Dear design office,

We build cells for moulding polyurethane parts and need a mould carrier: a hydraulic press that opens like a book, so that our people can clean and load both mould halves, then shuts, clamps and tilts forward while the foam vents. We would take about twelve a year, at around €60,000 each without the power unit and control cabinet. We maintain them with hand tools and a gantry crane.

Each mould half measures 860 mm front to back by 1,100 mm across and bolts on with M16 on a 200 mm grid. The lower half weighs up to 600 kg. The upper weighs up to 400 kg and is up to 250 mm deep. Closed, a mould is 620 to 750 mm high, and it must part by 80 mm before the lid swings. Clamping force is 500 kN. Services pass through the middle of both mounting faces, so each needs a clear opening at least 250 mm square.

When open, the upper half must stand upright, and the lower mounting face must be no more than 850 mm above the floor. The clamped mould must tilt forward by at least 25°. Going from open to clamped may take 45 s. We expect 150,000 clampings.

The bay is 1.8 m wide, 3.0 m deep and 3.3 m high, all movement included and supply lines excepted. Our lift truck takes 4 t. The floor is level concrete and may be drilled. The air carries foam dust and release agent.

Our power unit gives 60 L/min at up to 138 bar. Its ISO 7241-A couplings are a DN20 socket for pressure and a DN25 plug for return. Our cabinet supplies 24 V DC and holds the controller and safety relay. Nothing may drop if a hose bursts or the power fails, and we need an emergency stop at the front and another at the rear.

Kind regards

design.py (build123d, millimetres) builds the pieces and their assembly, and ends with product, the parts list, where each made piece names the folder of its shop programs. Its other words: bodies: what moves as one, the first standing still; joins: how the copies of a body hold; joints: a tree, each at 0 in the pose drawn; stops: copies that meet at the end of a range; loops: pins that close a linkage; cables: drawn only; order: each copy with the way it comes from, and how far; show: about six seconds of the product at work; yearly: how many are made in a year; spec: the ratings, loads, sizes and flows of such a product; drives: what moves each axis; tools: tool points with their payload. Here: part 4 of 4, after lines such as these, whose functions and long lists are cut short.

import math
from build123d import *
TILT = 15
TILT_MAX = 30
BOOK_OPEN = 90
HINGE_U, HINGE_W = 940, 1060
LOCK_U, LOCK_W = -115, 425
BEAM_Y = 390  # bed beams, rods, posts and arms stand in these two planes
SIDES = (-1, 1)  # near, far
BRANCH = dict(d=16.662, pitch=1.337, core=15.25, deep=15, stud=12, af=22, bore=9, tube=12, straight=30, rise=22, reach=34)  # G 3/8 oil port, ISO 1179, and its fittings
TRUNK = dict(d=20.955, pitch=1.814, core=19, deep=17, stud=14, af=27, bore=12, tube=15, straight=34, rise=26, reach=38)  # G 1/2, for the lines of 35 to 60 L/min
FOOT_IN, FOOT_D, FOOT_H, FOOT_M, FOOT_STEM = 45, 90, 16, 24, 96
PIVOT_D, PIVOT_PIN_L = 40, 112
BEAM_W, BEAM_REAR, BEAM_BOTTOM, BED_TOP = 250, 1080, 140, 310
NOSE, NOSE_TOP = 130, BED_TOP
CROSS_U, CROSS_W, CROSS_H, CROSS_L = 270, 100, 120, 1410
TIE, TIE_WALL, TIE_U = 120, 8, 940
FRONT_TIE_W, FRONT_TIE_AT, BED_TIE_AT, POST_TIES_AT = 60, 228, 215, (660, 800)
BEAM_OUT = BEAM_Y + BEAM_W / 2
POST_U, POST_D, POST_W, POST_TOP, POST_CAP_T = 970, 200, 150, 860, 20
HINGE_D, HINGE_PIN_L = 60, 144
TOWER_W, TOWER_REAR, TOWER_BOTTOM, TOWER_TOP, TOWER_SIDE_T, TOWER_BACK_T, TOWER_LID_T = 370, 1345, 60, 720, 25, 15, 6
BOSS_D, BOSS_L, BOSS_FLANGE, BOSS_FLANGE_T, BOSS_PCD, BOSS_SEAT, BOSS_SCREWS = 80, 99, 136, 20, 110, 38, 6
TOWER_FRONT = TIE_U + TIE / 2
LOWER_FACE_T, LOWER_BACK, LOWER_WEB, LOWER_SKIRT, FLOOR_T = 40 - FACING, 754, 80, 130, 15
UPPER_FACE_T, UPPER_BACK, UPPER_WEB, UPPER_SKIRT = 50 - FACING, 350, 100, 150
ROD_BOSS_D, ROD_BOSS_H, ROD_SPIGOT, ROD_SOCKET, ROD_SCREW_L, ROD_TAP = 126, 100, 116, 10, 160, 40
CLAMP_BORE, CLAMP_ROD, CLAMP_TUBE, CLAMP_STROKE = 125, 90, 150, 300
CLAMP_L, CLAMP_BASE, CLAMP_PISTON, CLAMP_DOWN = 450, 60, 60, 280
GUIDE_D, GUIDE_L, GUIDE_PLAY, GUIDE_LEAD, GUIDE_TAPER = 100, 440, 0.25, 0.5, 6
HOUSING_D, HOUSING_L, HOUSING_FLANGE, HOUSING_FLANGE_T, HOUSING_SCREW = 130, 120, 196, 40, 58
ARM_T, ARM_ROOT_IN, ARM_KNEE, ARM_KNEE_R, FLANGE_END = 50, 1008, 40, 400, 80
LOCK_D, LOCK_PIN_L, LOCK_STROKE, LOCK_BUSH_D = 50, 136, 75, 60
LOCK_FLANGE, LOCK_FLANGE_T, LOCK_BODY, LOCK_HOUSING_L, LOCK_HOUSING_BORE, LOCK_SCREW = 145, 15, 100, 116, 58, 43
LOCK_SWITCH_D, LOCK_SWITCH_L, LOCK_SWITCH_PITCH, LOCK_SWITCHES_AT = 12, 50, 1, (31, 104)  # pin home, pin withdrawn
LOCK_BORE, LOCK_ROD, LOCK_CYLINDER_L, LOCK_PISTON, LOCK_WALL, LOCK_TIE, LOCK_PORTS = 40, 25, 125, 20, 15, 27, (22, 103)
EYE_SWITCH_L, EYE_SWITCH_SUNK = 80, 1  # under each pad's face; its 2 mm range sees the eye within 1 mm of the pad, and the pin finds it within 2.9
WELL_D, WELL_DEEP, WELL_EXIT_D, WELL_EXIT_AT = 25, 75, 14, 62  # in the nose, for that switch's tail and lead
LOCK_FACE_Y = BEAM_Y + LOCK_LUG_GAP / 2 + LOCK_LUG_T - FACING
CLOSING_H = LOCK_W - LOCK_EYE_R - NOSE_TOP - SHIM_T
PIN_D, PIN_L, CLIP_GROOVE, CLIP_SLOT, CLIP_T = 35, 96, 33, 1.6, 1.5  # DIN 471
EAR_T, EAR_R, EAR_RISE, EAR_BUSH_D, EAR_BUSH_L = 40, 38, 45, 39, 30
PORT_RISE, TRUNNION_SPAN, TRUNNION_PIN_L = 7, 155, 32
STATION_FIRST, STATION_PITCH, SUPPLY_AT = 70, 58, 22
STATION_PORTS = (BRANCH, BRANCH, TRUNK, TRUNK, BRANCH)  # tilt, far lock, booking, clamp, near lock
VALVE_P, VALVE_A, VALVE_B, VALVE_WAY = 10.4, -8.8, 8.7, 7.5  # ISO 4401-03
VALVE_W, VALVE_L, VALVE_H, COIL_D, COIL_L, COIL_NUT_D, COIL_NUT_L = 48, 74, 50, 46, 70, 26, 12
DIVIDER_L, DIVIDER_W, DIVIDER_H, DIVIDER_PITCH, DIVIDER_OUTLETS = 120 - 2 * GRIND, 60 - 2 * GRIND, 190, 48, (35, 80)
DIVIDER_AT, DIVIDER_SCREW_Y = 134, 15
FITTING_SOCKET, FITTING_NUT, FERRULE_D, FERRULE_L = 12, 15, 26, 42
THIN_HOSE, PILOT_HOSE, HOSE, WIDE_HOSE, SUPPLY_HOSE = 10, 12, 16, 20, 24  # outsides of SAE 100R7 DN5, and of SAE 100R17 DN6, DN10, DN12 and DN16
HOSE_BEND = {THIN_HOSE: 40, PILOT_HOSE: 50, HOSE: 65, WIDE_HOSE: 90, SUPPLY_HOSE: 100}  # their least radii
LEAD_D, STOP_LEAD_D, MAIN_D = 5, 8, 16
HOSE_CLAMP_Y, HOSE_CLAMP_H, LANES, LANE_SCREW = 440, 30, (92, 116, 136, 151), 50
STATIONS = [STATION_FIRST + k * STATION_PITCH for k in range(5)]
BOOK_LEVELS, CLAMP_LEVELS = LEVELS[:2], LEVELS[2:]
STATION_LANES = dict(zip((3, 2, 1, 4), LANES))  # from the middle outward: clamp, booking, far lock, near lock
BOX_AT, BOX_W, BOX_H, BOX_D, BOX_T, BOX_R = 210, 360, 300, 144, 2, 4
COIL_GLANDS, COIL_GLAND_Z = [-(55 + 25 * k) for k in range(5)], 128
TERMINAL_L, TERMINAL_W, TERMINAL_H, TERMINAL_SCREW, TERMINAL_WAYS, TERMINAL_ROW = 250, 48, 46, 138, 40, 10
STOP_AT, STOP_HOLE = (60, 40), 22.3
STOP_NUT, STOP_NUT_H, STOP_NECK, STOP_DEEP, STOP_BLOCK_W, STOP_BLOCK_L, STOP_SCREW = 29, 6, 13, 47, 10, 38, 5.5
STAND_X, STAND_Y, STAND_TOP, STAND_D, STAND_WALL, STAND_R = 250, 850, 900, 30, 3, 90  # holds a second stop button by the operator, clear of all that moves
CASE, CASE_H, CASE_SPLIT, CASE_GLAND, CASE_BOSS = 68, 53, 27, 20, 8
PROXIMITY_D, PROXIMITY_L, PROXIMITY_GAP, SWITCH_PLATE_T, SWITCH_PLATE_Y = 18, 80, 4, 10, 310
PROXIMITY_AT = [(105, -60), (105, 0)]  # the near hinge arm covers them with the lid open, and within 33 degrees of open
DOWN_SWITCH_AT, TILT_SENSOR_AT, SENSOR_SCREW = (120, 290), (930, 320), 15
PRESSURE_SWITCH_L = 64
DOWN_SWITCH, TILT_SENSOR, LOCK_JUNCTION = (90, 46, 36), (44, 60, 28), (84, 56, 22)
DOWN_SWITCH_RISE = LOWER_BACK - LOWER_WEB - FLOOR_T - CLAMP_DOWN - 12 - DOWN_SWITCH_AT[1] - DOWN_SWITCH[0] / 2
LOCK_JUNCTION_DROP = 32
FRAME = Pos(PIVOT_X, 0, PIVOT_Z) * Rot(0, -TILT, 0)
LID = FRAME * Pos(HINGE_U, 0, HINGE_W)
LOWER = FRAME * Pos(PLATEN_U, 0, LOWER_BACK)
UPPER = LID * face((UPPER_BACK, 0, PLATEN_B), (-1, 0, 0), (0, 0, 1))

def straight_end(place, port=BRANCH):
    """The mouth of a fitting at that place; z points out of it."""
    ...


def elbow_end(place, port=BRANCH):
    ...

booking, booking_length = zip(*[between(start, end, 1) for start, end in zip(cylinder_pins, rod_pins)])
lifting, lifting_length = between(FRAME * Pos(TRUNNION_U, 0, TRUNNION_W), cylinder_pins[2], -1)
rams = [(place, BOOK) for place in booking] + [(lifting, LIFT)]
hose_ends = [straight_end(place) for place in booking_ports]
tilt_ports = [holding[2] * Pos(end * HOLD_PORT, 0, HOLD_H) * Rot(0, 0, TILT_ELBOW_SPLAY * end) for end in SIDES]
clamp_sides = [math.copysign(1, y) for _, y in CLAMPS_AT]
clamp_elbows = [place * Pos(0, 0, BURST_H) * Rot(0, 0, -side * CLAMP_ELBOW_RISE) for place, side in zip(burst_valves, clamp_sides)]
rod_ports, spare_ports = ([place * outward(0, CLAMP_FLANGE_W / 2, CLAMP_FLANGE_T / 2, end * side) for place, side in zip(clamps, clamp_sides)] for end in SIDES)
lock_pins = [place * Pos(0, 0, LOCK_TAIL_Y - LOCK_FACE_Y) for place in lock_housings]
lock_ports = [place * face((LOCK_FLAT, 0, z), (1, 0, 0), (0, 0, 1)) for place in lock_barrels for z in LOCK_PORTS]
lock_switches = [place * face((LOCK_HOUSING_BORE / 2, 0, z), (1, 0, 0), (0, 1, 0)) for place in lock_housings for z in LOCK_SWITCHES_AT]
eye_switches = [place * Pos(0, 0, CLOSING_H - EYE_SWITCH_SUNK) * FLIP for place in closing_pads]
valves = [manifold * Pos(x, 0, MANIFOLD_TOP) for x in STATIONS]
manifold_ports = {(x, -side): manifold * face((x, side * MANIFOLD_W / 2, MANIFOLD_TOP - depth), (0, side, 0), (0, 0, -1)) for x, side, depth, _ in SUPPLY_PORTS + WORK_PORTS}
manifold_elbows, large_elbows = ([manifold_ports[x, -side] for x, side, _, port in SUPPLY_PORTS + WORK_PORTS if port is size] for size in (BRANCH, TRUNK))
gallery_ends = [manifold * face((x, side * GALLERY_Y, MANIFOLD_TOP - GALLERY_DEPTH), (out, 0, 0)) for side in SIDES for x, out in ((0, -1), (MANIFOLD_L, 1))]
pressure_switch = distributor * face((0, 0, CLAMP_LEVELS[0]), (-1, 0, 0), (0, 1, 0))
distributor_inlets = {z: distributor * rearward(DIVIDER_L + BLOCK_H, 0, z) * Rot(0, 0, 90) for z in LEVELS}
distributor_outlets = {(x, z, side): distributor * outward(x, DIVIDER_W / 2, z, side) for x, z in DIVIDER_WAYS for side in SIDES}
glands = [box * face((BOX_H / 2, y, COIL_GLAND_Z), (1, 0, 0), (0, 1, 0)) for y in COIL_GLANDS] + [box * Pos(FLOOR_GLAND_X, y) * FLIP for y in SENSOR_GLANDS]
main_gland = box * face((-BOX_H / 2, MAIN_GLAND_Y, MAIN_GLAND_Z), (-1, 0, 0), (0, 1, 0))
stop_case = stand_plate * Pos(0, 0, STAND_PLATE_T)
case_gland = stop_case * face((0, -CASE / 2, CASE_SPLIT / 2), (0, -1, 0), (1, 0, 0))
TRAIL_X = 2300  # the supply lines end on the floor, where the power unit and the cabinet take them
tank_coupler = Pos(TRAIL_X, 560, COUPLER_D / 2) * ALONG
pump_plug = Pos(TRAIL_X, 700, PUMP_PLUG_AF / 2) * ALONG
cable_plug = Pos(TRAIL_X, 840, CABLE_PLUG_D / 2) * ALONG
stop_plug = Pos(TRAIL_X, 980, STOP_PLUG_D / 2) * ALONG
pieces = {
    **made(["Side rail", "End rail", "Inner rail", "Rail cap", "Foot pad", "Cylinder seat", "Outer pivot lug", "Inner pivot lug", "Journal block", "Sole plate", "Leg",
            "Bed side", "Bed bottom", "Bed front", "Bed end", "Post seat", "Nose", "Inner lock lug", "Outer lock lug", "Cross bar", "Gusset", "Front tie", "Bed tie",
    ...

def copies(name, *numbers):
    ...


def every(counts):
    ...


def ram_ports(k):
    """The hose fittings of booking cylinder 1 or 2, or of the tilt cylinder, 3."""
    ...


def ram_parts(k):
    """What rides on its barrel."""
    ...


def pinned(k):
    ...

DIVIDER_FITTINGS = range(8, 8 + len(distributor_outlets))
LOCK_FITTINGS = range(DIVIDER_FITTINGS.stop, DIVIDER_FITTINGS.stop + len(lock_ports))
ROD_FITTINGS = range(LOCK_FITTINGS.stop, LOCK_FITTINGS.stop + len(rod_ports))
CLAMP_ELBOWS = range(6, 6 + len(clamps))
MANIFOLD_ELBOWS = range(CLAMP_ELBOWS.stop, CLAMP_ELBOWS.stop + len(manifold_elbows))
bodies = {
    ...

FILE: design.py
    "frame": every({
        "Journal block": 2, "Pivot bush": 6, "Journal screw": 4, "Journal dowel": 4, "Sole plate": 2, "Leg": 2, "Bed side": 4, "Bed top": 2, "Bed bottom": 2, "Bed front": 2, "Bed end": 2,
        "Post seat": 2, "Nose": 2, "Inner lock lug": 2, "Outer lock lug": 2, "Lug bush": 4, "Cross bar": 1, "Gusset": 2, "Front tie": 1, "Bed tie": 1, "Post": 2,
        "Post tie": 2, "Post cap": 2, "Outer hinge lug": 2, "Inner hinge lug": 2, "Hinge pin": 2, "Hinge shim": 4, "Keeper": (3, 4), "Keeper screw": range(5, 9), "Grease nipple": range(3, 9),
        "Switch plate": 1, "Label panel": 1, "Label screw": 4, "Tower side": 1, "Far tower side": 1, "Tower back": 1, "Tower lid": 1, "Tower lid screw": 4, "Trunnion boss": 2,
        "Trunnion screw": 2 * BOSS_SCREWS, "Clamp cylinder barrel": 4, "Clamp flange screw": 24, "Burst valve": 4, "Burst valve screw": 8, "Clamp valve": 1, "Clamp valve screw": 2, "Pressure switch": 1,
        "Guide housing": 2, "Guide bush": 2, "Wiper": 2, "Guide housing screw": 8, "Bracket base": 2, "Bracket ear": 2, "Ear bush": 2, "Bracket screw": 8,
        "Straight fitting": range(DIVIDER_FITTINGS.start, ROD_FITTINGS.stop), "Elbow fitting": range(CLAMP_ELBOWS.start, MANIFOLD_ELBOWS.stop), "Large straight fitting": 4, "Large elbow fitting": 6,
        "Shim": 2, "Closing pad": 2, "Closing pad screw": 4, "Eye switch": 2, "Eye switch nut": 2, "Lock housing": 2, "Lock housing screw": 8, "Lock cylinder barrel": 2, "Lock cylinder screw": 8,
        "Lock switch": 4, "Lock switch nut": 4, "Lock junction": 2, "Platen switch": 1, "Tilt sensor": 1, "Sensor screw": 8, "Lid switch": 2, "Lid switch nut": 4,
        "Manifold": 1, "Port plug": 8, "Manifold screw": 4, "Lock valve": 2, "Valve": 2, "Tilt valve": 1, "Valve screw": 20, "Distributor": 1, "Distributor screw": 2, "Relief valve": 1, "Relief valve screw": 2,
        "Twin hose clamp": 2, "Fourfold hose clamp": 2, "Hose clamp screw": 6,
        "Junction box": 1, "Box gasket": 1, "Box screw": 4, "Terminal rail": 1, "Terminal rail screw": 2, "Cable gland": len(glands), "Gland nut": len(glands), "Main gland": 1,
        "Main gland nut": 1, "Box cover": 1, "Cover screw": 4, "Stop button body": 1, "Stop button head": 1, "Stop button nut": 1, "Stop button contacts": 1}),
    "lid": every({
        "Upper face": 1, "Edge bar": (3, 4), "Upper web": 4, "Upper window": 1, "Upper skirt": 2, "Back beam": 2, "Diaphragm": 4, "Lock arm": 2, "Lock flange": 2, "Eye bush": 2, "Hinge arm": 2, "Beam cap": 2,
        "Hinge flange": 2, "Hinge bush": 4, "Stub": 2, "Rod backing": 2, "Rod ear": 2, "Ear bush": (4, 5), "Rod bracket screw": 8}),
    "platen": every({"Lower face": 1, "Edge bar": 2, "Lower web": 4, "Lower window": 1, "Lower skirt": 2, "Platen floor": 1, "Clamp boss": 4, "Guide boss": 2, "Rod screw": 6, "Clamp cylinder rod": 4, "Guide rod": 2}),
    "near bolt": ["Lock pin-1", "Lock cylinder rod-1"],
    "far bolt": ["Lock pin-2", "Lock cylinder rod-2"],
    "near barrel": ["Booking cylinder barrel-1", "Booking pipe-1", *ram_parts(1), *copies("Hose end", 1, 2), *pinned(1)],
    "far barrel": ["Booking cylinder barrel-2", "Booking pipe-2", *ram_parts(2), *copies("Hose end", 3, 4), *pinned(2)],
    "tilt barrel": ["Tilt cylinder barrel-1", "Tilt pipe-1", *ram_parts(3), *copies("Trunnion shim", 1, 2)],
    "near rod": ["Booking cylinder rod-1", "Rod fork-1", *pinned(4)],
    "far rod": ["Booking cylinder rod-2", "Rod fork-2", *pinned(5)],
    "tilt rod": ["Tilt cylinder rod-1", "Rod fork-3", *pinned(3)],
}

ONE, ALIKE, FIRST_TO_BOTH, FIRST_TO_FOUR = [(1, 1)], [(1, 1), (2, 2)], [(1, 1), (1, 2)], [(1, k) for k in (1, 2, 3, 4)]
CROSSED, TWO_EACH = [(1, 1), (1, 2), (2, 1), (2, 2)], [(1, 1), (1, 2), (2, 3), (2, 4)]
INNER_SIDES, OUTER_SIDES, TWO_TO_FOUR = [(1, 1), (1, 3)], [(1, 2), (2, 4)], [(i, k) for i in (1, 2) for k in (1, 2, 3, 4)]


def joined(how, table):
    return [[f"{first}-{i}", f"{second}-{k}", how] for first, seconds in table.items() for second, pairs in seconds.items() for i, k in pairs]


# MAG welds; their beads aren't drawn
# In the clamp's load loop: post to cap and seat, through the 10 mm wall in its bevel; lock lugs to nose, both bevels filled and capped with 5 mm fillets;
#   nose to bed front, 16 mm fillets; bed front to sides and bottom, 10 mm fillets outside and inside, before the nose and the top go on;
#   nose to bottom, bottom, top and post seat to sides, and hinge lugs to cap, 10 mm fillets;
#   diaphragms to back beams, bevels filled from the open ends and capped with 8 mm fillets; lock and hinge arms to back beams, before the flanges go on,
#   back-gouged, welded through and capped with 8 mm fillets, which run round each arm's inner end and have their toes ground there.
# Rod ears to backings, back-gouged and welded through, flush towards the stub. Elsewhere fillets of 0.7 x the thinner wall, 8 mm at most.
# Frame, platen and lid are stress-relieved once welded. Then their faces and seats are milled, and the hinge and lock bores of each are bored in line in one setting,
#   which on the frame also takes the soles, the lock housings' seats and the trunnions' seats.
# Lock pins and rod forks are screwed against a shoulder with threadlocker, which isn't listed as a join
joins = joined("weld", {
    "Side rail": {"End rail": CROSSED, "Rail cap": TWO_EACH, "Foot pad": TWO_EACH, "Outer pivot lug": ALIKE, "Inner pivot lug": ALIKE, "Stop stand": [(2, 1)]},
    "Stop stand": {"Stand plate": ONE},
    "End rail": {"Inner rail": CROSSED, "Foot pad": [(1, 1), (1, 3), (2, 2), (2, 4)], "Cylinder seat": [(2, 1)]},
    "Cylinder seat": {"Inner rail": FIRST_TO_BOTH},
    "Leg": {"Sole plate": ALIKE, "Bed side": OUTER_SIDES},
    "Bed top": {"Bed side": TWO_EACH, "Bed front": ALIKE, "Post seat": ALIKE},
    "Bed bottom": {"Bed side": TWO_EACH, "Bed front": ALIKE, "Bed end": ALIKE, "Nose": ALIKE},
    "Bed front": {"Bed side": TWO_EACH, "Nose": ALIKE},
    "Bed end": {"Bed side": TWO_EACH, "Post seat": ALIKE},
    "Post seat": {"Bed side": TWO_EACH, "Post": ALIKE},
    "Nose": {"Inner lock lug": ALIKE, "Outer lock lug": ALIKE},
    "Cross bar": {"Bed bottom": FIRST_TO_BOTH, "Bed side": FIRST_TO_FOUR, "Gusset": FIRST_TO_BOTH},
    "Gusset": {"Bed side": OUTER_SIDES},
    "Front tie": {"Bed side": INNER_SIDES},
    "Bed tie": {"Bed side": INNER_SIDES, "Tower side": ONE, "Far tower side": ONE},
    "Post": {"Post tie": CROSSED, "Post cap": ALIKE},
    "Post cap": {"Outer hinge lug": ALIKE, "Inner hinge lug": ALIKE},
    "Post tie": {"Tower side": ONE, "Far tower side": ONE, "Switch plate": [(2, 1)]},
    "Tower back": {"Tower side": ONE, "Far tower side": ONE},
    "Lower face": {"Edge bar": FIRST_TO_BOTH, "Lower web": FIRST_TO_FOUR, "Lower window": ONE, "Lower skirt": FIRST_TO_BOTH, "Clamp boss": FIRST_TO_FOUR, "Guide boss": FIRST_TO_BOTH},
    "Platen floor": {"Lower web": FIRST_TO_FOUR, "Lower window": ONE, "Lower skirt": FIRST_TO_BOTH, "Clamp boss": FIRST_TO_FOUR, "Guide boss": FIRST_TO_BOTH},
    "Lower window": {"Lower web": [(1, 1), (1, 3)]},
    "Lower skirt": {"Lower web": TWO_TO_FOUR},
    "Upper face": {"Edge bar": [(1, 3), (1, 4)], "Upper web": FIRST_TO_FOUR, "Upper window": ONE, "Upper skirt": FIRST_TO_BOTH},
    "Upper window": {"Upper web": [(1, 1), (1, 3)]},
    "Upper skirt": {"Upper web": TWO_TO_FOUR, "Stub": ALIKE},
    "Back beam": {"Diaphragm": TWO_EACH, "Upper web": TWO_TO_FOUR, "Lock arm": ALIKE, "Lock flange": ALIKE, "Hinge arm": ALIKE, "Beam cap": ALIKE},
    "Lock arm": {"Lock flange": ALIKE},
    "Hinge arm": {"Hinge flange": ALIKE},
    "Hinge flange": {"Beam cap": ALIKE},
    "Rod backing": {"Rod ear": ALIKE},
    "Bracket base": {"Bracket ear": ALIKE + [(3, 3)]},
}) + joined("press", {
    "Journal block": {"Pivot bush": TWO_EACH, "Journal dowel": TWO_EACH},
    "Trunnion boss": {"Pivot bush": [(1, 5), (2, 6)]},
    "Hinge arm": {"Hinge bush": TWO_EACH},
    "Inner lock lug": {"Lug bush": [(1, 1), (2, 3)]},
    "Outer lock lug": {"Lug bush": [(1, 2), (2, 4)]},
    "Lock arm": {"Eye bush": ALIKE},
    "Guide housing": {"Guide bush": ALIKE, "Wiper": ALIKE},
    "Bracket ear": {"Ear bush": ALIKE + [(3, 3)]},
    "Rod ear": {"Ear bush": [(1, 4), (2, 5)]},
}) + joined("crimp", {  # cutting rings, drawn tight by union nuts
    "Booking pipe": {"Straight fitting": ALIKE, "Elbow fitting": ALIKE},
    "Tilt pipe": {"Straight fitting": [(1, 3)], "Elbow fitting": [(1, 3)]},
    "Hose end": {"Straight fitting": [(k, k + 3) for k in (1, 2, 3, 4)]},
})


def point(place, x=0, y=0, z=0):
    return list((place * Pos(x, y, z)).position)


def way(place, x=0, y=0, z=0):
    return list((place * Pos(x, y, z)).position - place.position)


def stroke(size):
    return size["end"] - size["start"] - size["base"] - size["gland"] - size["piston"]


def joint(name, kind, on, moves, place, axis, span):
    return {"name": name, "type": kind, "on": on, "moves": moves, "at": point(place), "axis": axis, "range": span}


X, Y, Z = [1, 0, 0], [0, 1, 0], [0, 0, 1]
U, W = way(FRAME, x=1), way(FRAME, z=1)


def against(direction):
    return [-v for v in direction]


RAMS = [(name, place, size, length) for name, (place, size), length in zip(("near", "far", "tilt"), rams, (*booking_length, lifting_length))]
SWINGS = {"near": [-38, 1], "far": [-38, 1], "tilt": [-3, 6]}

joints = [
    joint("tilt", "hinge", "base", "frame", FRAME, against(Y), [-TILT, TILT_MAX - TILT]),
    joint("book", "hinge", "frame", "lid", LID, Y, [-BOOK_OPEN, 0]),
    joint("clamp", "slide", "frame", "platen", LOWER, W, [-CLAMP_DOWN, CLAMP_STROKE - CLAMP_DOWN]),
    *[joint(name + " lock", "slide", "frame", name + " bolt", place, way(place, z=-1), [0, LOCK_STROKE]) for name, place in zip(("near", "far"), lock_pins)],
    *[joint(name + " swing", "hinge", "frame", name + " barrel", place, Y, SWINGS[name]) for name, place, size, length in RAMS],
    *[joint(name + " ram", "slide", name + " barrel", name + " rod", place, way(place, x=1), [size["closed"] - length, size["closed"] + stroke(size) - length]) for name, place, size, length in RAMS],
]

loops = [{"between": [name + " rod", "base" if name == "tilt" else "lid"], "at": point(place, length), "axis": Y} for name, place, size, length in RAMS]

stops = [
    {"joint": "book", "at": -BOOK_OPEN, "between": ["Lock arm-1", "Closing pad-1"]},
    *[{"joint": "clamp", "at": end, "between": ["Clamp cylinder rod-1", "Clamp cylinder barrel-1"]} for end in (-CLAMP_DOWN, CLAMP_STROKE - CLAMP_DOWN)],
    *[{"joint": name + " lock", "at": end, "between": [f"Lock cylinder rod-{k}", f"Lock cylinder barrel-{k}"]} for k, name in ((1, "near"), (2, "far")) for end in (0, LOCK_STROKE)],
]

# Rated at each axis's working pressure and peak at its limit (booking 88 bar by its relief valve, the others 138), both pushing on the shortest lever of the range.
drives = [
    {"joint": "tilt", "by": ["Tilt cylinder barrel-1", "Tilt cylinder rod-1"], "rated": 80000, "peak": 110000, "speed": 4, "brake": True},
    {"joint": "book", "by": ["Booking cylinder barrel-1", "Booking cylinder rod-1"], "rated": 12000, "peak": 15000, "speed": 9, "brake": True},
    {"joint": "clamp", "by": ["Clamp cylinder barrel-1", "Clamp cylinder rod-1"], "rated": 500000, "peak": 670000, "speed": 20, "brake": True},
    *[{"joint": name + " lock", "by": [f"Lock cylinder barrel-{k}", f"Lock cylinder rod-{k}"], "rated": 12000, "peak": 17000, "speed": 75} for k, name in ((1, "near"), (2, "far"))],
]

# ---------------------------------------------------------------- hoses and cables

RUBBER, GREY = "black rubber", "light grey plastic"
BEND = 3.6  # radius of an electric lead, in diameters
FERRULE_U, SUPPLY_U, LANE_U, LOOM_U = TOWER_REAR - 35, 1205, 1065, 1295
LANE_W, OVER_BAR = BED_TIE_AT - (TIE + HOSE_CLAMP_H) / 2, BEAM_BOTTOM + 40
LOOM_Y, LOOM_W, LOOM_PITCH, LOOM_STEP, BEAM_LOOM_Y = 154, 88, 7, 6, BEAM_Y - BEAM_W / 2 - 8
HOSE_U, RISER_Y = CROSS_U + (CROSS_W + HOSE_CLAMP_H) / 2, 205
TERMINAL_U = TOWER_REAR + BOX_T + TERMINAL_H
LOCK_LEAD_Y, LOCK_LEAD_W = LOCK_FACE_Y + LOCK_HOUSING_L + LOCK_CYLINDER_L + LOCK_JUNCTION[2] / 2, LOCK_W - LOCK_JUNCTION_DROP - LOCK_JUNCTION[0] / 2
DOWN_LEAD_Y, DOWN_LEAD_W = -BEAM_OUT - DOWN_SWITCH[2] / 2, DOWN_SWITCH_AT[1] + DOWN_SWITCH_RISE - DOWN_SWITCH[0] / 2
PROXIMITY_TAIL = PROXIMITY_L + PROXIMITY_GAP + ARM_T / 2 - BEAM_Y
SENSOR_U, SENSOR_Y = TILT_SENSOR_AT[0] + TILT_SENSOR[1] / 2, -BEAM_Y - (POST_W + TILT_SENSOR[2]) / 2
SENSOR_LOOP = [(866, -495, 80), (880, -510, -30), (1070, -510, -100), (1230, -510, 60), (1130, -510, 300), (SENSOR_U + 40, SENSOR_Y, TILT_SENSOR_AT[1]), (SENSOR_U, SENSOR_Y, TILT_SENSOR_AT[1])]
BOOK_LOOPS = [(620, (690, 510, -240), (640, 595, 10)), (590, (655, 500, -220), (705, 540, -15))]  # where a loop leaves the cross bar, its corner, and its last fixed point
CLAMP_RUNS = [(170, [(405, 205, 0)], 140), (206, [], 160)]  # front and rear cylinder: the run from its elbow, the corners between, and where it turns to the distributor
STOP_W, STOP_Y, STOP_U = BOX_AT + STOP_AT[0] + STOP_BLOCK_W / 2, -STOP_AT[1] - STOP_BLOCK_L / 2, TOWER_REAR + BOX_D + BOX_T - STOP_DEEP + 8


def on_frame(*corners):
    return [(FRAME * Pos(corner)).position for corner in corners]


def spot(place, x=0, y=0, z=0):
    return (place * Pos(x, y, z)).position


def in_frame(place):
    return (FRAME.inverse() * place).position


def laid(body, radius, corners):
    """Points and directions along straights whose corners are rounded."""
    ways = [(b - a).normalized() for a, b in zip(corners, corners[1:])]
    through = [(corners[0], ways[0])]
    for corner, before, after in zip(corners[1:], ways, ways[1:]):
        reach = radius * math.tan(math.radians(before.get_angle(after)) / 2)
        through += [(corner - before * reach, before), (corner + after * reach, after)] if reach > 0.1 else [(corner, after)]
    return [[body, list(position), list(direction)] for position, direction in through + [(corners[-1], ways[-1])]]


def line(d, finish, *runs):
    """Each run is fast to its body; between two runs the line hangs free."""
    return {"d": d, "finish": finish, "through": [stop for body, corners, *radius in runs for stop in laid(body, radius[0] if radius else BEND * d, corners)]}


def hose(d, *runs):
    return line(d, GREY if d == THIN_HOSE else RUBBER, *[(body, corners, HOSE_BEND[d]) for body, corners in runs])


def into(end, straight):
    """The last straight of a line, into that mouth."""
    return [spot(end, z=straight), spot(end)]


def valve_mouth(station, side):
    return in_frame(elbow_end(manifold_ports[STATIONS[station], side], STATION_PORTS[station]))


def lane(station, side):
    """From a valve's port, over the trunnion, down the tower and through the clamp under the bed tie."""
    (u, out, w), y = valve_mouth(station, side), side * STATION_LANES[station]
    return on_frame((u, out, w), (FERRULE_U, out, w), (LANE_U, y, w), (LANE_U, y, LANE_W), (TIE_U - TIE / 2 - 20, y, LANE_W))


def to_floor(end):
    return "base", into(end, -60)


def supply_hose(side, coupler):
    u, y, w = in_frame(elbow_end(manifold_ports[SUPPLY_AT, side], TRUNK))
    return hose(SUPPLY_HOSE, ("frame", on_frame((u, y, w), (SUPPLY_U, y, w), (SUPPLY_U, y, TOWER_BOTTOM), (SUPPLY_U + 60, y, 0))), to_floor(coupler))


def lock_hose(station, side, port, level):
    mouth, y = spot(straight_end(port)), side * STATION_LANES[station]
    return hose(THIN_HOSE, ("frame", [*lane(station, side), *on_frame((780, y, OVER_BAR), (170, y, OVER_BAR), (LOCK_U, y, level), (LOCK_U, mouth.Y, level)), mouth]))


def feed_hose(station, side, level, straight):
    return hose(WIDE_HOSE, ("frame", [*lane(station, side), *into(straight_end(distributor_inlets[level], TRUNK), straight)]))


def cap_hose(column, side, elbow):
    """From the burst valve on a cylinder's cap, over the base's inner rail, to the gallery that all four share."""
    run, corners, turn = CLAMP_RUNS[column]
    outlet = straight_end(distributor_outlets[DIVIDER_OUTLETS[column], CLAMP_LEVELS[0], side])
    across, _, level = in_frame(outlet)
    return hose(HOSE, ("frame", [*into(elbow_end(elbow), run - BRANCH["reach"])[::-1], *on_frame(*[(u, side * y, w) for u, y, w in (*corners, (across, turn, level))]), spot(outlet)]))


def rod_hose(column, side, port):
    """From the distributor, over the locks' hoses, and up beside the bed beam to a cylinder's rod side."""
    outlet = straight_end(distributor_outlets[DIVIDER_OUTLETS[column], CLAMP_LEVELS[1], side])
    (u, y, w), level = in_frame(straight_end(port)), in_frame(outlet).Z
    return hose(PILOT_HOSE, ("frame", [*into(outlet, 55)[::-1], *on_frame((u, side * RISER_Y, level), (u, side * RISER_Y, w), (u, y, w))]))


def booking_hose(name, side, z, end, across, *corners):
    """Along the cross bar, through its clamp, and in a loop to the holding valve."""
    outlet, level = straight_end(distributor_outlets[DIVIDER_OUTLETS[0], z, side]), DIVIDER_AT + z
    loop = on_frame(*[(u, side * y, w) for u, y, w in ((HOSE_U, 200, level), (HOSE_U, across, level), *corners)])
    return hose(WIDE_HOSE, ("frame", [*into(outlet, 55)[::-1], *loop]), (name + " barrel", [spot(end, z=FERRULE_L + 10), spot(end, z=10)]))

def tilt_hose(port):
    """From the lowest valve, over the trunnion, and up in one free bend to the holding valve."""
    side = math.copysign(1, spot(elbow_end(port)).Y)
    u, y, w = valve_mouth(0, side)
    return hose(HOSE, ("frame", on_frame((u, y, w), (FERRULE_U, y, w))), ("tilt barrel", into(elbow_end(port), FERRULE_L)))


def lead(corners):
    return line(LEAD_D, GREY, ("frame", corners))


def coil_lead(valve, gland):
    w, (u, y, _), row = in_frame(valve).Z, in_frame(gland), BOX_AT + TERMINAL_ROW
    return lead(on_frame((TERMINAL_U, 0.75 * y, row), (u, 0.75 * y, row), (u, y, BOX_AT + 100), (u, y, w), (u, VALVE_L / 2 - 5, w)))


def sensor_run(k, *corners):
    """From the lower row of terminals through the box's floor and the tower's back, down to the loom, across to the near side and forward under the bed tie."""
    (_, across, high), y, w = in_frame(glands[len(COIL_GLANDS) + k]), k * LOOM_PITCH - LOOM_Y, LOOM_W - k * LOOM_STEP
    row, over = BOX_AT - TERMINAL_ROW, TERMINAL_U + 45
    to_loom = [(TERMINAL_U, across, row), (over, across, row), (over, across, high), (LOOM_U, across, high), (LOOM_U, across, w), (LOOM_U, y, w)]
    return on_frame(*to_loom, *[(u, y if b is None else b, w if c is None else c) for u, b, c in [(TOWER_FRONT - 25, None, None), *corners]])


def beam_run(k, u):
    """Along the near beam and over the cross bar, as far as u."""
    y, w = (k - 3) * LOOM_PITCH - BEAM_LOOM_Y, BEAM_BOTTOM + 8
    return sensor_run(k, (930 - k * LOOM_PITCH, y, w - 16 - k * LOOM_STEP), (840, y, w), (u, y, w)), y


def bed_lead(k, level, *corners):
    """On, and out under the nose."""
    along, y = beam_run(k, 150)
    return lead(along + on_frame((corners[0][0], y, level), *corners))


def lid_lead(k, u, a, b):
    """Round the tower's front and up behind the ties."""
    y, w = PROXIMITY_TAIL + 20, HINGE_W + b
    return lead(sensor_run(k, (TOWER_FRONT - 25, y, None), (u, y, None), (u, y, w), (HINGE_U + a, y, w), (HINGE_U + a, PROXIMITY_TAIL, w)))


def pressure_lead(k):
    tail = pressure_switch * Pos(0, 0, PRESSURE_SWITCH_L)
    return lead(beam_run(k, in_frame(tail).X - 40)[0] + into(tail, 40))


def eye_switch_lead(switch, aside=-10):
    """Out of the nose's well, and past the lock's hoses to the junction block."""
    u, y, w = in_frame(switch * Pos(0, 0, EYE_SWITCH_L))
    side, low = math.copysign(1, y), NOSE_TOP - WELL_EXIT_AT
    return lead(on_frame((u, y, w), (u, y, low), (u, y + side * NOSE * 0.7, low), (u + aside, y + side * NOSE, low), (u + aside, side * LOCK_LEAD_Y, low), (u + aside, side * LOCK_LEAD_Y, LOCK_LEAD_W)))


def lock_switch_lead(switch, aside):
    """Past the lock's hoses to the junction block on its cylinder."""
    u, y, w = in_frame(switch * Pos(0, 0, LOCK_SWITCH_L))
    side, low = math.copysign(1, y), w - 25
    return lead(on_frame((u, y, w), (u, y, low), (u + aside, y + side * 22, low), (u + aside, side * LOCK_LEAD_Y, low), (u + aside, side * LOCK_LEAD_Y, LOCK_LEAD_W)))


def stand_lead():
    """Down the stand and along the floor."""
    top, tied, r = spot(case_gland, z=65), STAND_X + (STAND_D + STOP_LEAD_D) / 2 + 1, STOP_LEAD_D / 2
    down = [(top.X, STAND_Y, top.Z - 70), (tied, STAND_Y, top.Z - 200), (tied, STAND_Y, 250), (tied + 60, STAND_Y, r), (TRAIL_X - 500, stop_plug.position.Y, r), (TRAIL_X - 150, stop_plug.position.Y, r)]
    return line(STOP_LEAD_D, RUBBER, ("base", [spot(stop_case, 0, -STOP_BLOCK_L / 2, CASE_SPLIT / 2), top, *map(Vector, down), *into(stop_plug, -40)]))


# Oil: up to 138 bar and 60 L/min from the power unit, in by a DN20 plug and back by a DN25 socket. One axis moves at a time, and the controller sets the pump's pressure, and its flow for each direction,
#   so that no line or valve passes more than 60 L/min. Valves from the bottom up, with L/min out and back:
#   tilt (100 bar; 35, 24, and half of that beyond 20 degrees); far lock (100 bar; 6, 4); booking (70 bar; 48, 29, and 17, 10 within 33 degrees of open, so 9 degrees a second at most);
#   clamp (102 bar; 59, 28); near lock, as the far one. The locks' valves are detented, so that the pump's pressure keeps each pin at its end.
#   A counterbalance valve on each booking and tilt barrel holds lid and frame if a hose bursts.
#   The tilt valve's damped spool spreads every start and stop over 0.4 s, also without power, so that the rear feet stay down.
#   The four clamp cylinders' cap ends share one gallery behind one counterbalance valve, so they push alike and the one pressure switch reads them all; when it drops, the controller tops them up.
#   A burst valve on each cap holds the platen if its hose fails.
# Interlocks: the locks move with both eyes on their pads and the platen down, the clamp rises with both eyes on their pads and both pins home or with the lid open,
#   the lid moves with both pins withdrawn and the platen down.
# Coil rail: 24 V DC, 5 A, from the cabinet's safety relay, by the main cable (34 cores of 0.75 mm2). Ten coils of 1.25 A, three at most at a time, each on a controller output; one lead to each valve.
# Sensor rail: 24 V DC, 0.5 A, from the cabinet's supply, by the main cable. One lead each to controller inputs: tilt sensor (4 to 20 mA), two lid switches,
#   pressure switch, platen switch, and the two junction blocks, each with the two switches of its lock pin and the one of its eye.
# Both rails are fused in the cabinet, and one core of the main cable bonds the frame to its earth.
# Stop buttons: one on the stand, by its own lead and plug, and one on the box, by the main cable; each has two NC channels to the safety relay, which also takes the cell's light curtain.
#   The relay cuts the coil rail, so the spools centre and the holding valves close. Half a second later, when the frame has come to rest, it drops the power unit's pump contactor
#   and its monitored dump valve, so a stuck spool gets no oil.
cables = [
    *[supply_hose(side, coupler) for side, coupler in zip(SIDES, (tank_coupler, pump_plug))],
    lock_hose(4, -1, lock_ports[0], 120), lock_hose(4, 1, lock_ports[1], 100), lock_hose(1, 1, lock_ports[2], 120), lock_hose(1, -1, lock_ports[3], 80),
    *[feed_hose(station, side, z, straight) for station, levels, straight in ((2, BOOK_LEVELS, 100), (3, CLAMP_LEVELS, 150)) for side, z in zip(SIDES, levels)],
    *[cap_hose(k % 2, side, elbow) for k, (side, elbow) in enumerate(zip(clamp_sides, clamp_elbows))],
    *[rod_hose(k % 2, side, port) for k, (side, port) in enumerate(zip(clamp_sides, rod_ports))],
    *[booking_hose(name, side, z, hose_ends[2 * k + end], *BOOK_LOOPS[end]) for k, (name, side) in enumerate(zip(("near", "far"), SIDES)) for end, z in enumerate(BOOK_LEVELS)],
    *[tilt_hose(port) for port in tilt_ports],
    line(MAIN_D, RUBBER, ("frame", [spot(main_gland, z=(TERMINAL_W - BOX_H) / 2), spot(main_gland, z=70), spot(main_gland) + Vector(70, 80, -110)]), to_floor(cable_plug)),
    *[coil_lead(valve, gland) for valve, gland in zip(valves, glands)],
    line(LEAD_D, GREY, ("frame", sensor_run(0, (895, -LOOM_Y - 20, 130), (895, -440, 130))), ("frame", on_frame(*SENSOR_LOOP), 110)),
    *[lid_lead(k, u, a, b) for k, u, (a, b) in zip((1, 2), (1085, 1095), PROXIMITY_AT)],
    pressure_lead(6),
    *[bed_lead(k, 60, (LOCK_U, side * LOCK_LEAD_Y, 60), (LOCK_U, side * LOCK_LEAD_Y, LOCK_LEAD_W)) for k, side in ((5, 1), (4, -1))],
    bed_lead(3, 125, (-75, -572, 125), (-75, -572, 255), (70, -572, 235), (DOWN_SWITCH_AT[0], DOWN_LEAD_Y, 240), (DOWN_SWITCH_AT[0], DOWN_LEAD_Y, DOWN_LEAD_W)),
    *[lock_switch_lead(switch, aside) for switch, aside in zip(lock_switches, (-20, 20) * 2)],
    *[eye_switch_lead(switch) for switch in eye_switches],
    lead(on_frame((STOP_U, STOP_Y, STOP_W), (STOP_U, STOP_Y - 25, STOP_W), (STOP_U, STOP_Y - 25, BOX_AT + TERMINAL_ROW), (TERMINAL_U, STOP_Y - 25, BOX_AT + TERMINAL_ROW))),
    stand_lead(),
]

# ---------------------------------------------------------------- order of assembly


def first(*names):
    return [{"put": list(names)}]


def put(direction, travel, *names):
    return [{"put": list(names), "from": direction, "travel": travel}]


def led(moves, *names):
    """Several straight moves, from the place outward."""
    return [{"put": list(names), "path": [[v * travel for v in direction] for direction, travel in moves]}]


def pair(name, travel, inside=False, numbers=(1, 2)):
    """A near and a far copy, each from its own side."""
    return [step for side, k in zip(SIDES, numbers) for step in put([0, -side if inside else side, 0], travel, f"{name}-{k}")]


def each(name, places, travel, start=1):
    """Copies that come in along their own axes."""
    return [step for k, place in enumerate(places, start) for step in put(way(place, z=1), travel, f"{name}-{k}")]


def group(name, steps, direction, travel):
    return [{"group": name, "steps": steps}] + put(direction, travel, "@" + name)


def run(name, count, start=1):
    return copies(name, *range(start, start + count))


def both(*names):
    return [step for name in names for step in put(W, 400, *run(name, 2))]


def ram_steps(k, cylinder, pipe_name):
    along, out = way(rams[k - 1][0], x=1), way(rams[k - 1][0], z=1)
    return first(*cylinder) + put(along, 40, f"Rod fork-{k}") + put(out, 20, f"Elbow fitting-{k}") + put(against(along), 20, pipe_name)


def valve_steps(k):
    along, out = way(rams[k - 1][0], x=1), way(rams[k - 1][0], z=1)
    valve = first(f"Holding valve-{k}") + put(along, 20, f"Straight fitting-{k}")
    return ([{"group": f"holding valve {k}", "steps": valve}] + led([(against(along), FITTING_SOCKET + 2), (out, 100)], f"@holding valve {k}")
            + put(out, 90, *run("Holding valve screw", 2, 2 * k - 1)) + put(out, 20, *ram_ports(k)))


def pin_steps(k, side, *way_out):
    clips = [step for end, clip in zip(SIDES, (2 * k - 1, 2 * k)) for step in led([([0, end, 0], 10), *way_out], f"Circlip-{clip}")]
    return led([([0, side, 0], PIN_L), *way_out], f"Cylinder pin-{k}") + clips


def bracket_steps(k, up):
    steps = first(f"Bracket base-{k}") + put(up, 20, f"Bracket ear-{k}") + put(Y, EAR_T, f"Ear bush-{k}")
    return group(f"bracket {k}", steps, up, 150) + put(up, 50, *run("Bracket screw", 4, 4 * k - 3))


DOWNWARD, FORWARD = against(W), against(U)

base_steps = (
    first("End rail-1") + put(Z, 150, *run("Inner rail", 2)) + put(Z, 150, "Cylinder seat-1") + put(X, 50, "End rail-2") + pair("Side rail", 50)
    + put(against(X), 20, "Rail cap-1", "Rail cap-3") + put(X, 20, "Rail cap-2", "Rail cap-4") + put(against(Z), 20, *run("Foot pad", 4))
    + put(Z, 100, *run("Outer pivot lug", 2)) + put(Z, 100, *run("Inner pivot lug", 2)) + put(Y, 20, "Stop stand-1") + put(Z, 20, "Stand plate-1")
    + [step for k in (1, 2, 3, 4) for step in group(f"foot {k}", first(f"Levelling foot-{k}") + put(Z, FOOT_STEM, f"Foot locknut-{k}"), against(Z), FOOT_STEM)]
    + bracket_steps(3, Z))

distributor_steps = (
    first("Distributor-1") + each("Straight fitting", distributor_outlets.values(), 20, DIVIDER_FITTINGS.start)
    + put(U, 20, "Relief valve-1", "Clamp valve-1") + put(U, 70, *run("Relief valve screw", 2), *run("Clamp valve screw", 2)) + put(U, 20, *run("Large straight fitting", 4))
    + put(FORWARD, 15, "Pressure switch-1"))

frame_steps = (
    first("Cross bar-1") + both("Bed bottom") + put(W, 400, *run("Bed side", 4)) + both("Bed front", "Bed end", "Post seat", "Bed top")
    + put(W, 200, "Front tie-1", "Bed tie-1") + put(FORWARD, NOSE, *run("Nose", 2)) + both("Inner lock lug", "Outer lock lug", "Gusset") + pair("Leg", 50)
    + put(DOWNWARD, 50, *run("Sole plate", 2)) + both("Post") + put(FORWARD, 150, *run("Post tie", 2)) + both("Post cap", "Outer hinge lug", "Inner hinge lug")
    + put(W, 100, "Switch plate-1") + put(U, 100, "Tower side-1", "Far tower side-1") + put(U, 50, "Tower back-1")
    + pair("Lug bush", 40, True, (1, 3)) + pair("Lug bush", 40, numbers=(2, 4))
    + [step for k in (1, 2) for step in group(f"journal {k}", first(f"Journal block-{k}") + pair("Pivot bush", 30, numbers=(2 * k - 1, 2 * k)), DOWNWARD, 50)]
    + put(W, 60, *run("Journal screw", 4)) + bracket_steps(1, W) + bracket_steps(2, W)
    + group("distributor", distributor_steps, U, 80)
    + put(FORWARD, 125, *run("Distributor screw", 2)) + put(U, 40, *run("Twin hose clamp", 2)) + put(U, 50, *run("Hose clamp screw", 2))
    + put(DOWNWARD, 40, *run("Fourfold hose clamp", 2)) + put(DOWNWARD, 50, *run("Hose clamp screw", 4, 3)))

# The journal screws stay slack until the pins have lined the blocks up; then they are tightened, and the dowels are reamed and driven.
tilt_steps = (
    group("frame", frame_steps, Z, 600) + put(U, 140, *run("Pivot shim", 4)) + pair("Pivot pin", PIVOT_PIN_L) + put(W, 60, *run("Journal dowel", 4)) + put(against(Z), 15, *run("Keeper", 2))
    + pair("Keeper screw", 25, True, (1, 3)) + pair("Keeper screw", 25, True, (2, 4)) + pair("Grease nipple", 10)
    + group("tilt cylinder", ram_steps(3, ["Tilt cylinder barrel-1", "Tilt cylinder rod-1"], "Tilt pipe-1") + valve_steps(3) + pair("Trunnion shim", TRUNNION_PIN_L + 5), way(lifting, x=-1), 1400)
    + [step for k, side in zip((1, 2), SIDES) for step in
       group(f"trunnion {k}", first(f"Trunnion boss-{k}") + put([0, -side, 0], 30, f"Pivot bush-{k + 4}") + put([0, side, 0], 10, f"Grease nipple-{k + 4}"), [0, side, 0], BOSS_L + 10)
       + put([0, side, 0], 50, *run("Trunnion screw", BOSS_SCREWS, 1 + BOSS_SCREWS * (k - 1)))]
    + pin_steps(3, -1, (Z, 120), (X, 200)) + put(W, 20, "Tower lid-1") + put(W, 25, *run("Tower lid screw", 4)) + put(FORWARD, 20, "Label panel-1") + put(FORWARD, 20, *run("Label screw", 4)))

platen_weldment = (
    first("Lower face-1") + put(DOWNWARD, 50, *run("Edge bar", 2)) + put(DOWNWARD, 150, "Lower window-1") + put(DOWNWARD, 120, *run("Clamp boss", 4), *run("Guide boss", 2))
    + put(DOWNWARD, 100, *run("Lower web", 4)) + pair("Lower skirt", 30) + put(DOWNWARD, 50, "Platen floor-1"))


def clamp_cylinder_steps(k):
    """The flange's fitting and plug go in on the bench; the burst valve goes on once the barrel hangs in the bed."""
    side = clamp_sides[k - 1]
    bench = first(f"Clamp cylinder barrel-{k}", f"Clamp cylinder rod-{k}") + put([0, -side, 0], 15, f"Straight fitting-{ROD_FITTINGS[k - 1]}") + put([0, side, 0], 15, f"Port plug-{k + 4}")
    return (group(f"clamp cylinder {k}", bench, W, CLAMP_L + 10) + put(W, 70, *run("Clamp flange screw", 6, 6 * k - 5))
            + put(U, 20, f"Burst valve-{k}") + put(U, 75, *run("Burst valve screw", 2, 2 * k - 1)) + put(U, 15, f"Elbow fitting-{CLAMP_ELBOWS[k - 1]}"))


platen_steps = platen_weldment + put(DOWNWARD, 20, *run("Guide rod", 2)) + put(W, ROD_SCREW_L + 30, *run("Rod screw", 2, 5))

clamp_steps = (
    [step for k in (1, 2, 3, 4) for step in clamp_cylinder_steps(k)]
    + [step for k, side in zip((1, 2), SIDES) for step in
       group(f"guide {k}", first(f"Guide housing-{k}") + put(W, HOUSING_L, f"Guide bush-{k}") + put(W, 20, f"Wiper-{k}") + put([0, -side, 0], 10, f"Grease nipple-{k + 6}"), W, HOUSING_L)]
    + put(W, 75, *run("Guide housing screw", 8)) + group("platen", platen_steps, W, GUIDE_L) + put(W, ROD_SCREW_L + 30, *run("Rod screw", 4)))

lid_weldment = (
    first("Upper face-1") + put(U, 60, *run("Edge bar", 2, 3)) + put(U, 170, "Upper window-1") + put(U, 120, *run("Upper web", 4)) + pair("Upper skirt", 30) + pair("Stub", 30)
    + [step for k in (1, 2) for step in group(f"back beam {k}", first(f"Back beam-{k}") + put(DOWNWARD, 200, f"Diaphragm-{2 * k - 1}") + put(W, 200, f"Diaphragm-{2 * k}"), U, 50)]
    + put(FORWARD, 50, *run("Lock arm", 2), *run("Hinge arm", 2)) + put(W, 50, *run("Lock flange", 2)) + put(DOWNWARD, 50, *run("Beam cap", 2)) + put(FORWARD, 50, *run("Hinge flange", 2))
    + pair("Eye bush", 50) + pair("Hinge bush", 30) + pair("Hinge bush", 30, numbers=(3, 4))
    + [step for k in (1, 2) for step in group(f"rod bracket {k}", first(f"Rod backing-{k}") + put(FORWARD, 20, f"Rod ear-{k}") + put(Y, EAR_T, f"Ear bush-{k + 3}"), U, 200)]
    + put(U, 65, *run("Rod bracket screw", 8)))

lid_steps = (
    [step for k in (1, 2) for step in
     group(f"lid switch {k}", first(f"Lid switch-{k}") + put(against(Y), 70, f"Lid switch nut-{2 * k}"), Y, 70) + put(against(Y), 60, f"Lid switch nut-{2 * k - 1}")]
    + group("lid", lid_weldment, W, 400) + put(W, 150, *run("Hinge shim", 4)) + pair("Hinge pin", HINGE_PIN_L) + put(DOWNWARD, 15, *run("Keeper", 2, 3))
    + led([(Y, 120), (U, 200)], *run("Keeper screw", 2, 5)) + led([(against(Y), 120), (U, 200)], *run("Keeper screw", 2, 7)) + pair("Grease nipple", 10, numbers=(3, 4))
    + [step for k, side in zip((1, 2), SIDES) for step in
       group(f"booking cylinder {k}", ram_steps(k, [f"Booking cylinder barrel-{k}", f"Booking cylinder rod-{k}"], f"Booking pipe-{k}"), way(booking[k - 1], z=-1), 110)
       + pin_steps(k, side) + pin_steps(k + 3, side) + valve_steps(k) + put(way(booking[k - 1], z=1), 15, *run("Hose end", 2, 2 * k - 1))])

pad_steps = both("Shim") + [
    step for k in (1, 2) for step in
    group(f"closing pad {k}", first(f"Closing pad-{k}") + put(DOWNWARD, CLOSING_H + 5, f"Eye switch-{k}") + put(DOWNWARD, 35, f"Eye switch nut-{k}"), W, 200)]

lock_steps = pad_steps + put(W, 200, *run("Closing pad screw", 4)) + [
    step for k, side in zip((1, 2), SIDES) for out in [[0, side, 0]] for step in
    put(out, 30, f"Lock housing-{k}") + put(out, 100, *run("Lock housing screw", 4, 4 * k - 3))
    + group(f"lock {k}", first(f"Lock cylinder barrel-{k}", f"Lock cylinder rod-{k}") + put(against(out), 30, f"Lock pin-{k}") + put(DOWNWARD, 15, *run("Straight fitting", 2, LOCK_FITTINGS[2 * k - 2])), out, LOCK_PIN_L + 20)
    + put(out, 145, *run("Lock cylinder screw", 4, 4 * k - 3)) + put(out, 20, f"Lock junction-{k}") + put(out, 45, *run("Sensor screw", 2, 2 * k - 1))
    + put(DOWNWARD, 25, *run("Lock switch", 2, 2 * k - 1)) + put(DOWNWARD, 40, *run("Lock switch nut", 2, 2 * k - 1))]

manifold_steps = (
    first("Manifold-1") + each("Port plug", gallery_ends, 20) + each("Large elbow fitting", large_elbows, 20) + each("Elbow fitting", manifold_elbows, 15, MANIFOLD_ELBOWS.start))

box_steps = (
    first("Junction box-1") + each("Cable gland", glands, 15)
    + [step for k, place in enumerate(glands, 1) for step in led([(way(place, z=-1), 30), (Y, -0.5 * place.position.Y), (U, BOX_D)], f"Gland nut-{k}")]
    + put(DOWNWARD, 15, "Main gland-1") + led([(W, 30), (U, BOX_D)], "Main gland nut-1") + put(U, 10, "Box gasket-1"))


def button_steps(k, cover, out):
    """A stop button in its cover."""
    return first(cover) + put(out, 20, f"Stop button body-{k}", f"Stop button head-{k}") + put(against(out), 30, f"Stop button nut-{k}") + put(against(out), 30, f"Stop button contacts-{k}")


control_steps = (
    put(against(Y), 20, "Platen switch-1", "Tilt sensor-1") + put(against(Y), 50, *run("Sensor screw", 4, 5))
    + group("manifold", manifold_steps, U, 100) + put(U, 100, *run("Manifold screw", 4))
    + put(U, 30, *run("Lock valve", 2), *run("Valve", 2), "Tilt valve-1") + put(U, 65, *run("Valve screw", 20))
    + group("junction box", box_steps, U, 50) + put(U, BOX_D + 20, *run("Box screw", 4)) + put(U, BOX_D + 10, "Terminal rail-1") + put(U, BOX_D + 20, *run("Terminal rail screw", 2))
    + group("box cover", button_steps(1, "Box cover-1", U), U, 70) + put(U, 15, *run("Cover screw", 4))
    + put(Z, 10, "Stop case-1") + put(Z, 40, *run("Stop case screw", 4)) + put(X, 15, "Stop case gland-1") + group("stop case lid", button_steps(2, "Stop case lid-1", Z), Z, 40)
    + put(Z, 35, *run("Stop lid screw", 4))
    + put(Z, 50, "Hose coupler-1", "Pump plug-1", "Cable plug-1", "Stop plug-1"))


def pose(seconds, tilt, book, clamp, locks):
    return {"move": {"tilt": tilt, "book": book, "clamp": clamp, "near lock": locks, "far lock": locks}, "seconds": seconds}


product = {
    "name": "Tilting booking press",
    "yearly": 12,
    "pieces": pieces,
    "bodies": bodies,
    "joins": joins,
    "joints": joints,
    "loops": loops,
    "stops": stops,
    "drives": drives,
    "tools": [{"on": "Lower face-1", "at": point(LOWER, z=LOWER_FACE_T), "payload_kg": 600}, {"on": "Upper face-1", "at": point(UPPER, z=UPPER_FACE_T), "payload_kg": 400}],
    "cables": cables,
    "order": base_steps + tilt_steps + clamp_steps + lid_steps + lock_steps + control_steps,
    "show": [
        pose(0.9, -TILT, 0, -CLAMP_DOWN, 0),  # level, to load
        pose(1.5, -TILT, -BOOK_OPEN, -CLAMP_DOWN, 0),  # shut
        pose(0.4, -TILT, -BOOK_OPEN, -CLAMP_DOWN, LOCK_STROKE),  # lock
        pose(0.7, -TILT, -BOOK_OPEN, 0, LOCK_STROKE),  # clamp
        pose(1.1, TILT_MAX - TILT, -BOOK_OPEN, 0, LOCK_STROKE),  # tilt, to vent and inject
        pose(0.6, 0, -BOOK_OPEN, 0, LOCK_STROKE),
        pose(0.5, 0, -BOOK_OPEN, -CLAMP_DOWN, LOCK_STROKE),  # part the mould
        pose(0.3, 0, -BOOK_OPEN, -CLAMP_DOWN, 0),
        pose(1.2, 0, 0, -CLAMP_DOWN, 0),  # open
        pose(0.5, 0, 0, 0, 0),
    ],
    "spec": {
        "grams": 3200000,
        "volts": 24,
        "loads": [{"joint": "clamp", "newtons": 500000}, {"in": "Manifold-1", "bar": 138}, {"in": "Distributor-1", "bar": 138}],
        "flows": [
            *[{"of": "oil", "bar": 138, "in": point(elbow_end(manifold_ports[SUPPLY_AT, side], TRUNK), z=-2), "out": point(valves[-1], side * VALVE_P, 0, -2), "bore": 6} for side in SIDES],
            *[{"of": "oil", "bar": 138, "in": point(straight_end(inlet, TRUNK), z=-2), "out": point(straight_end(distributor_outlets[DIVIDER_OUTLETS[0], z, -1]), z=-2), "bore": 8}
              for z, inlet in distributor_inlets.items()],
        ],
    },
}
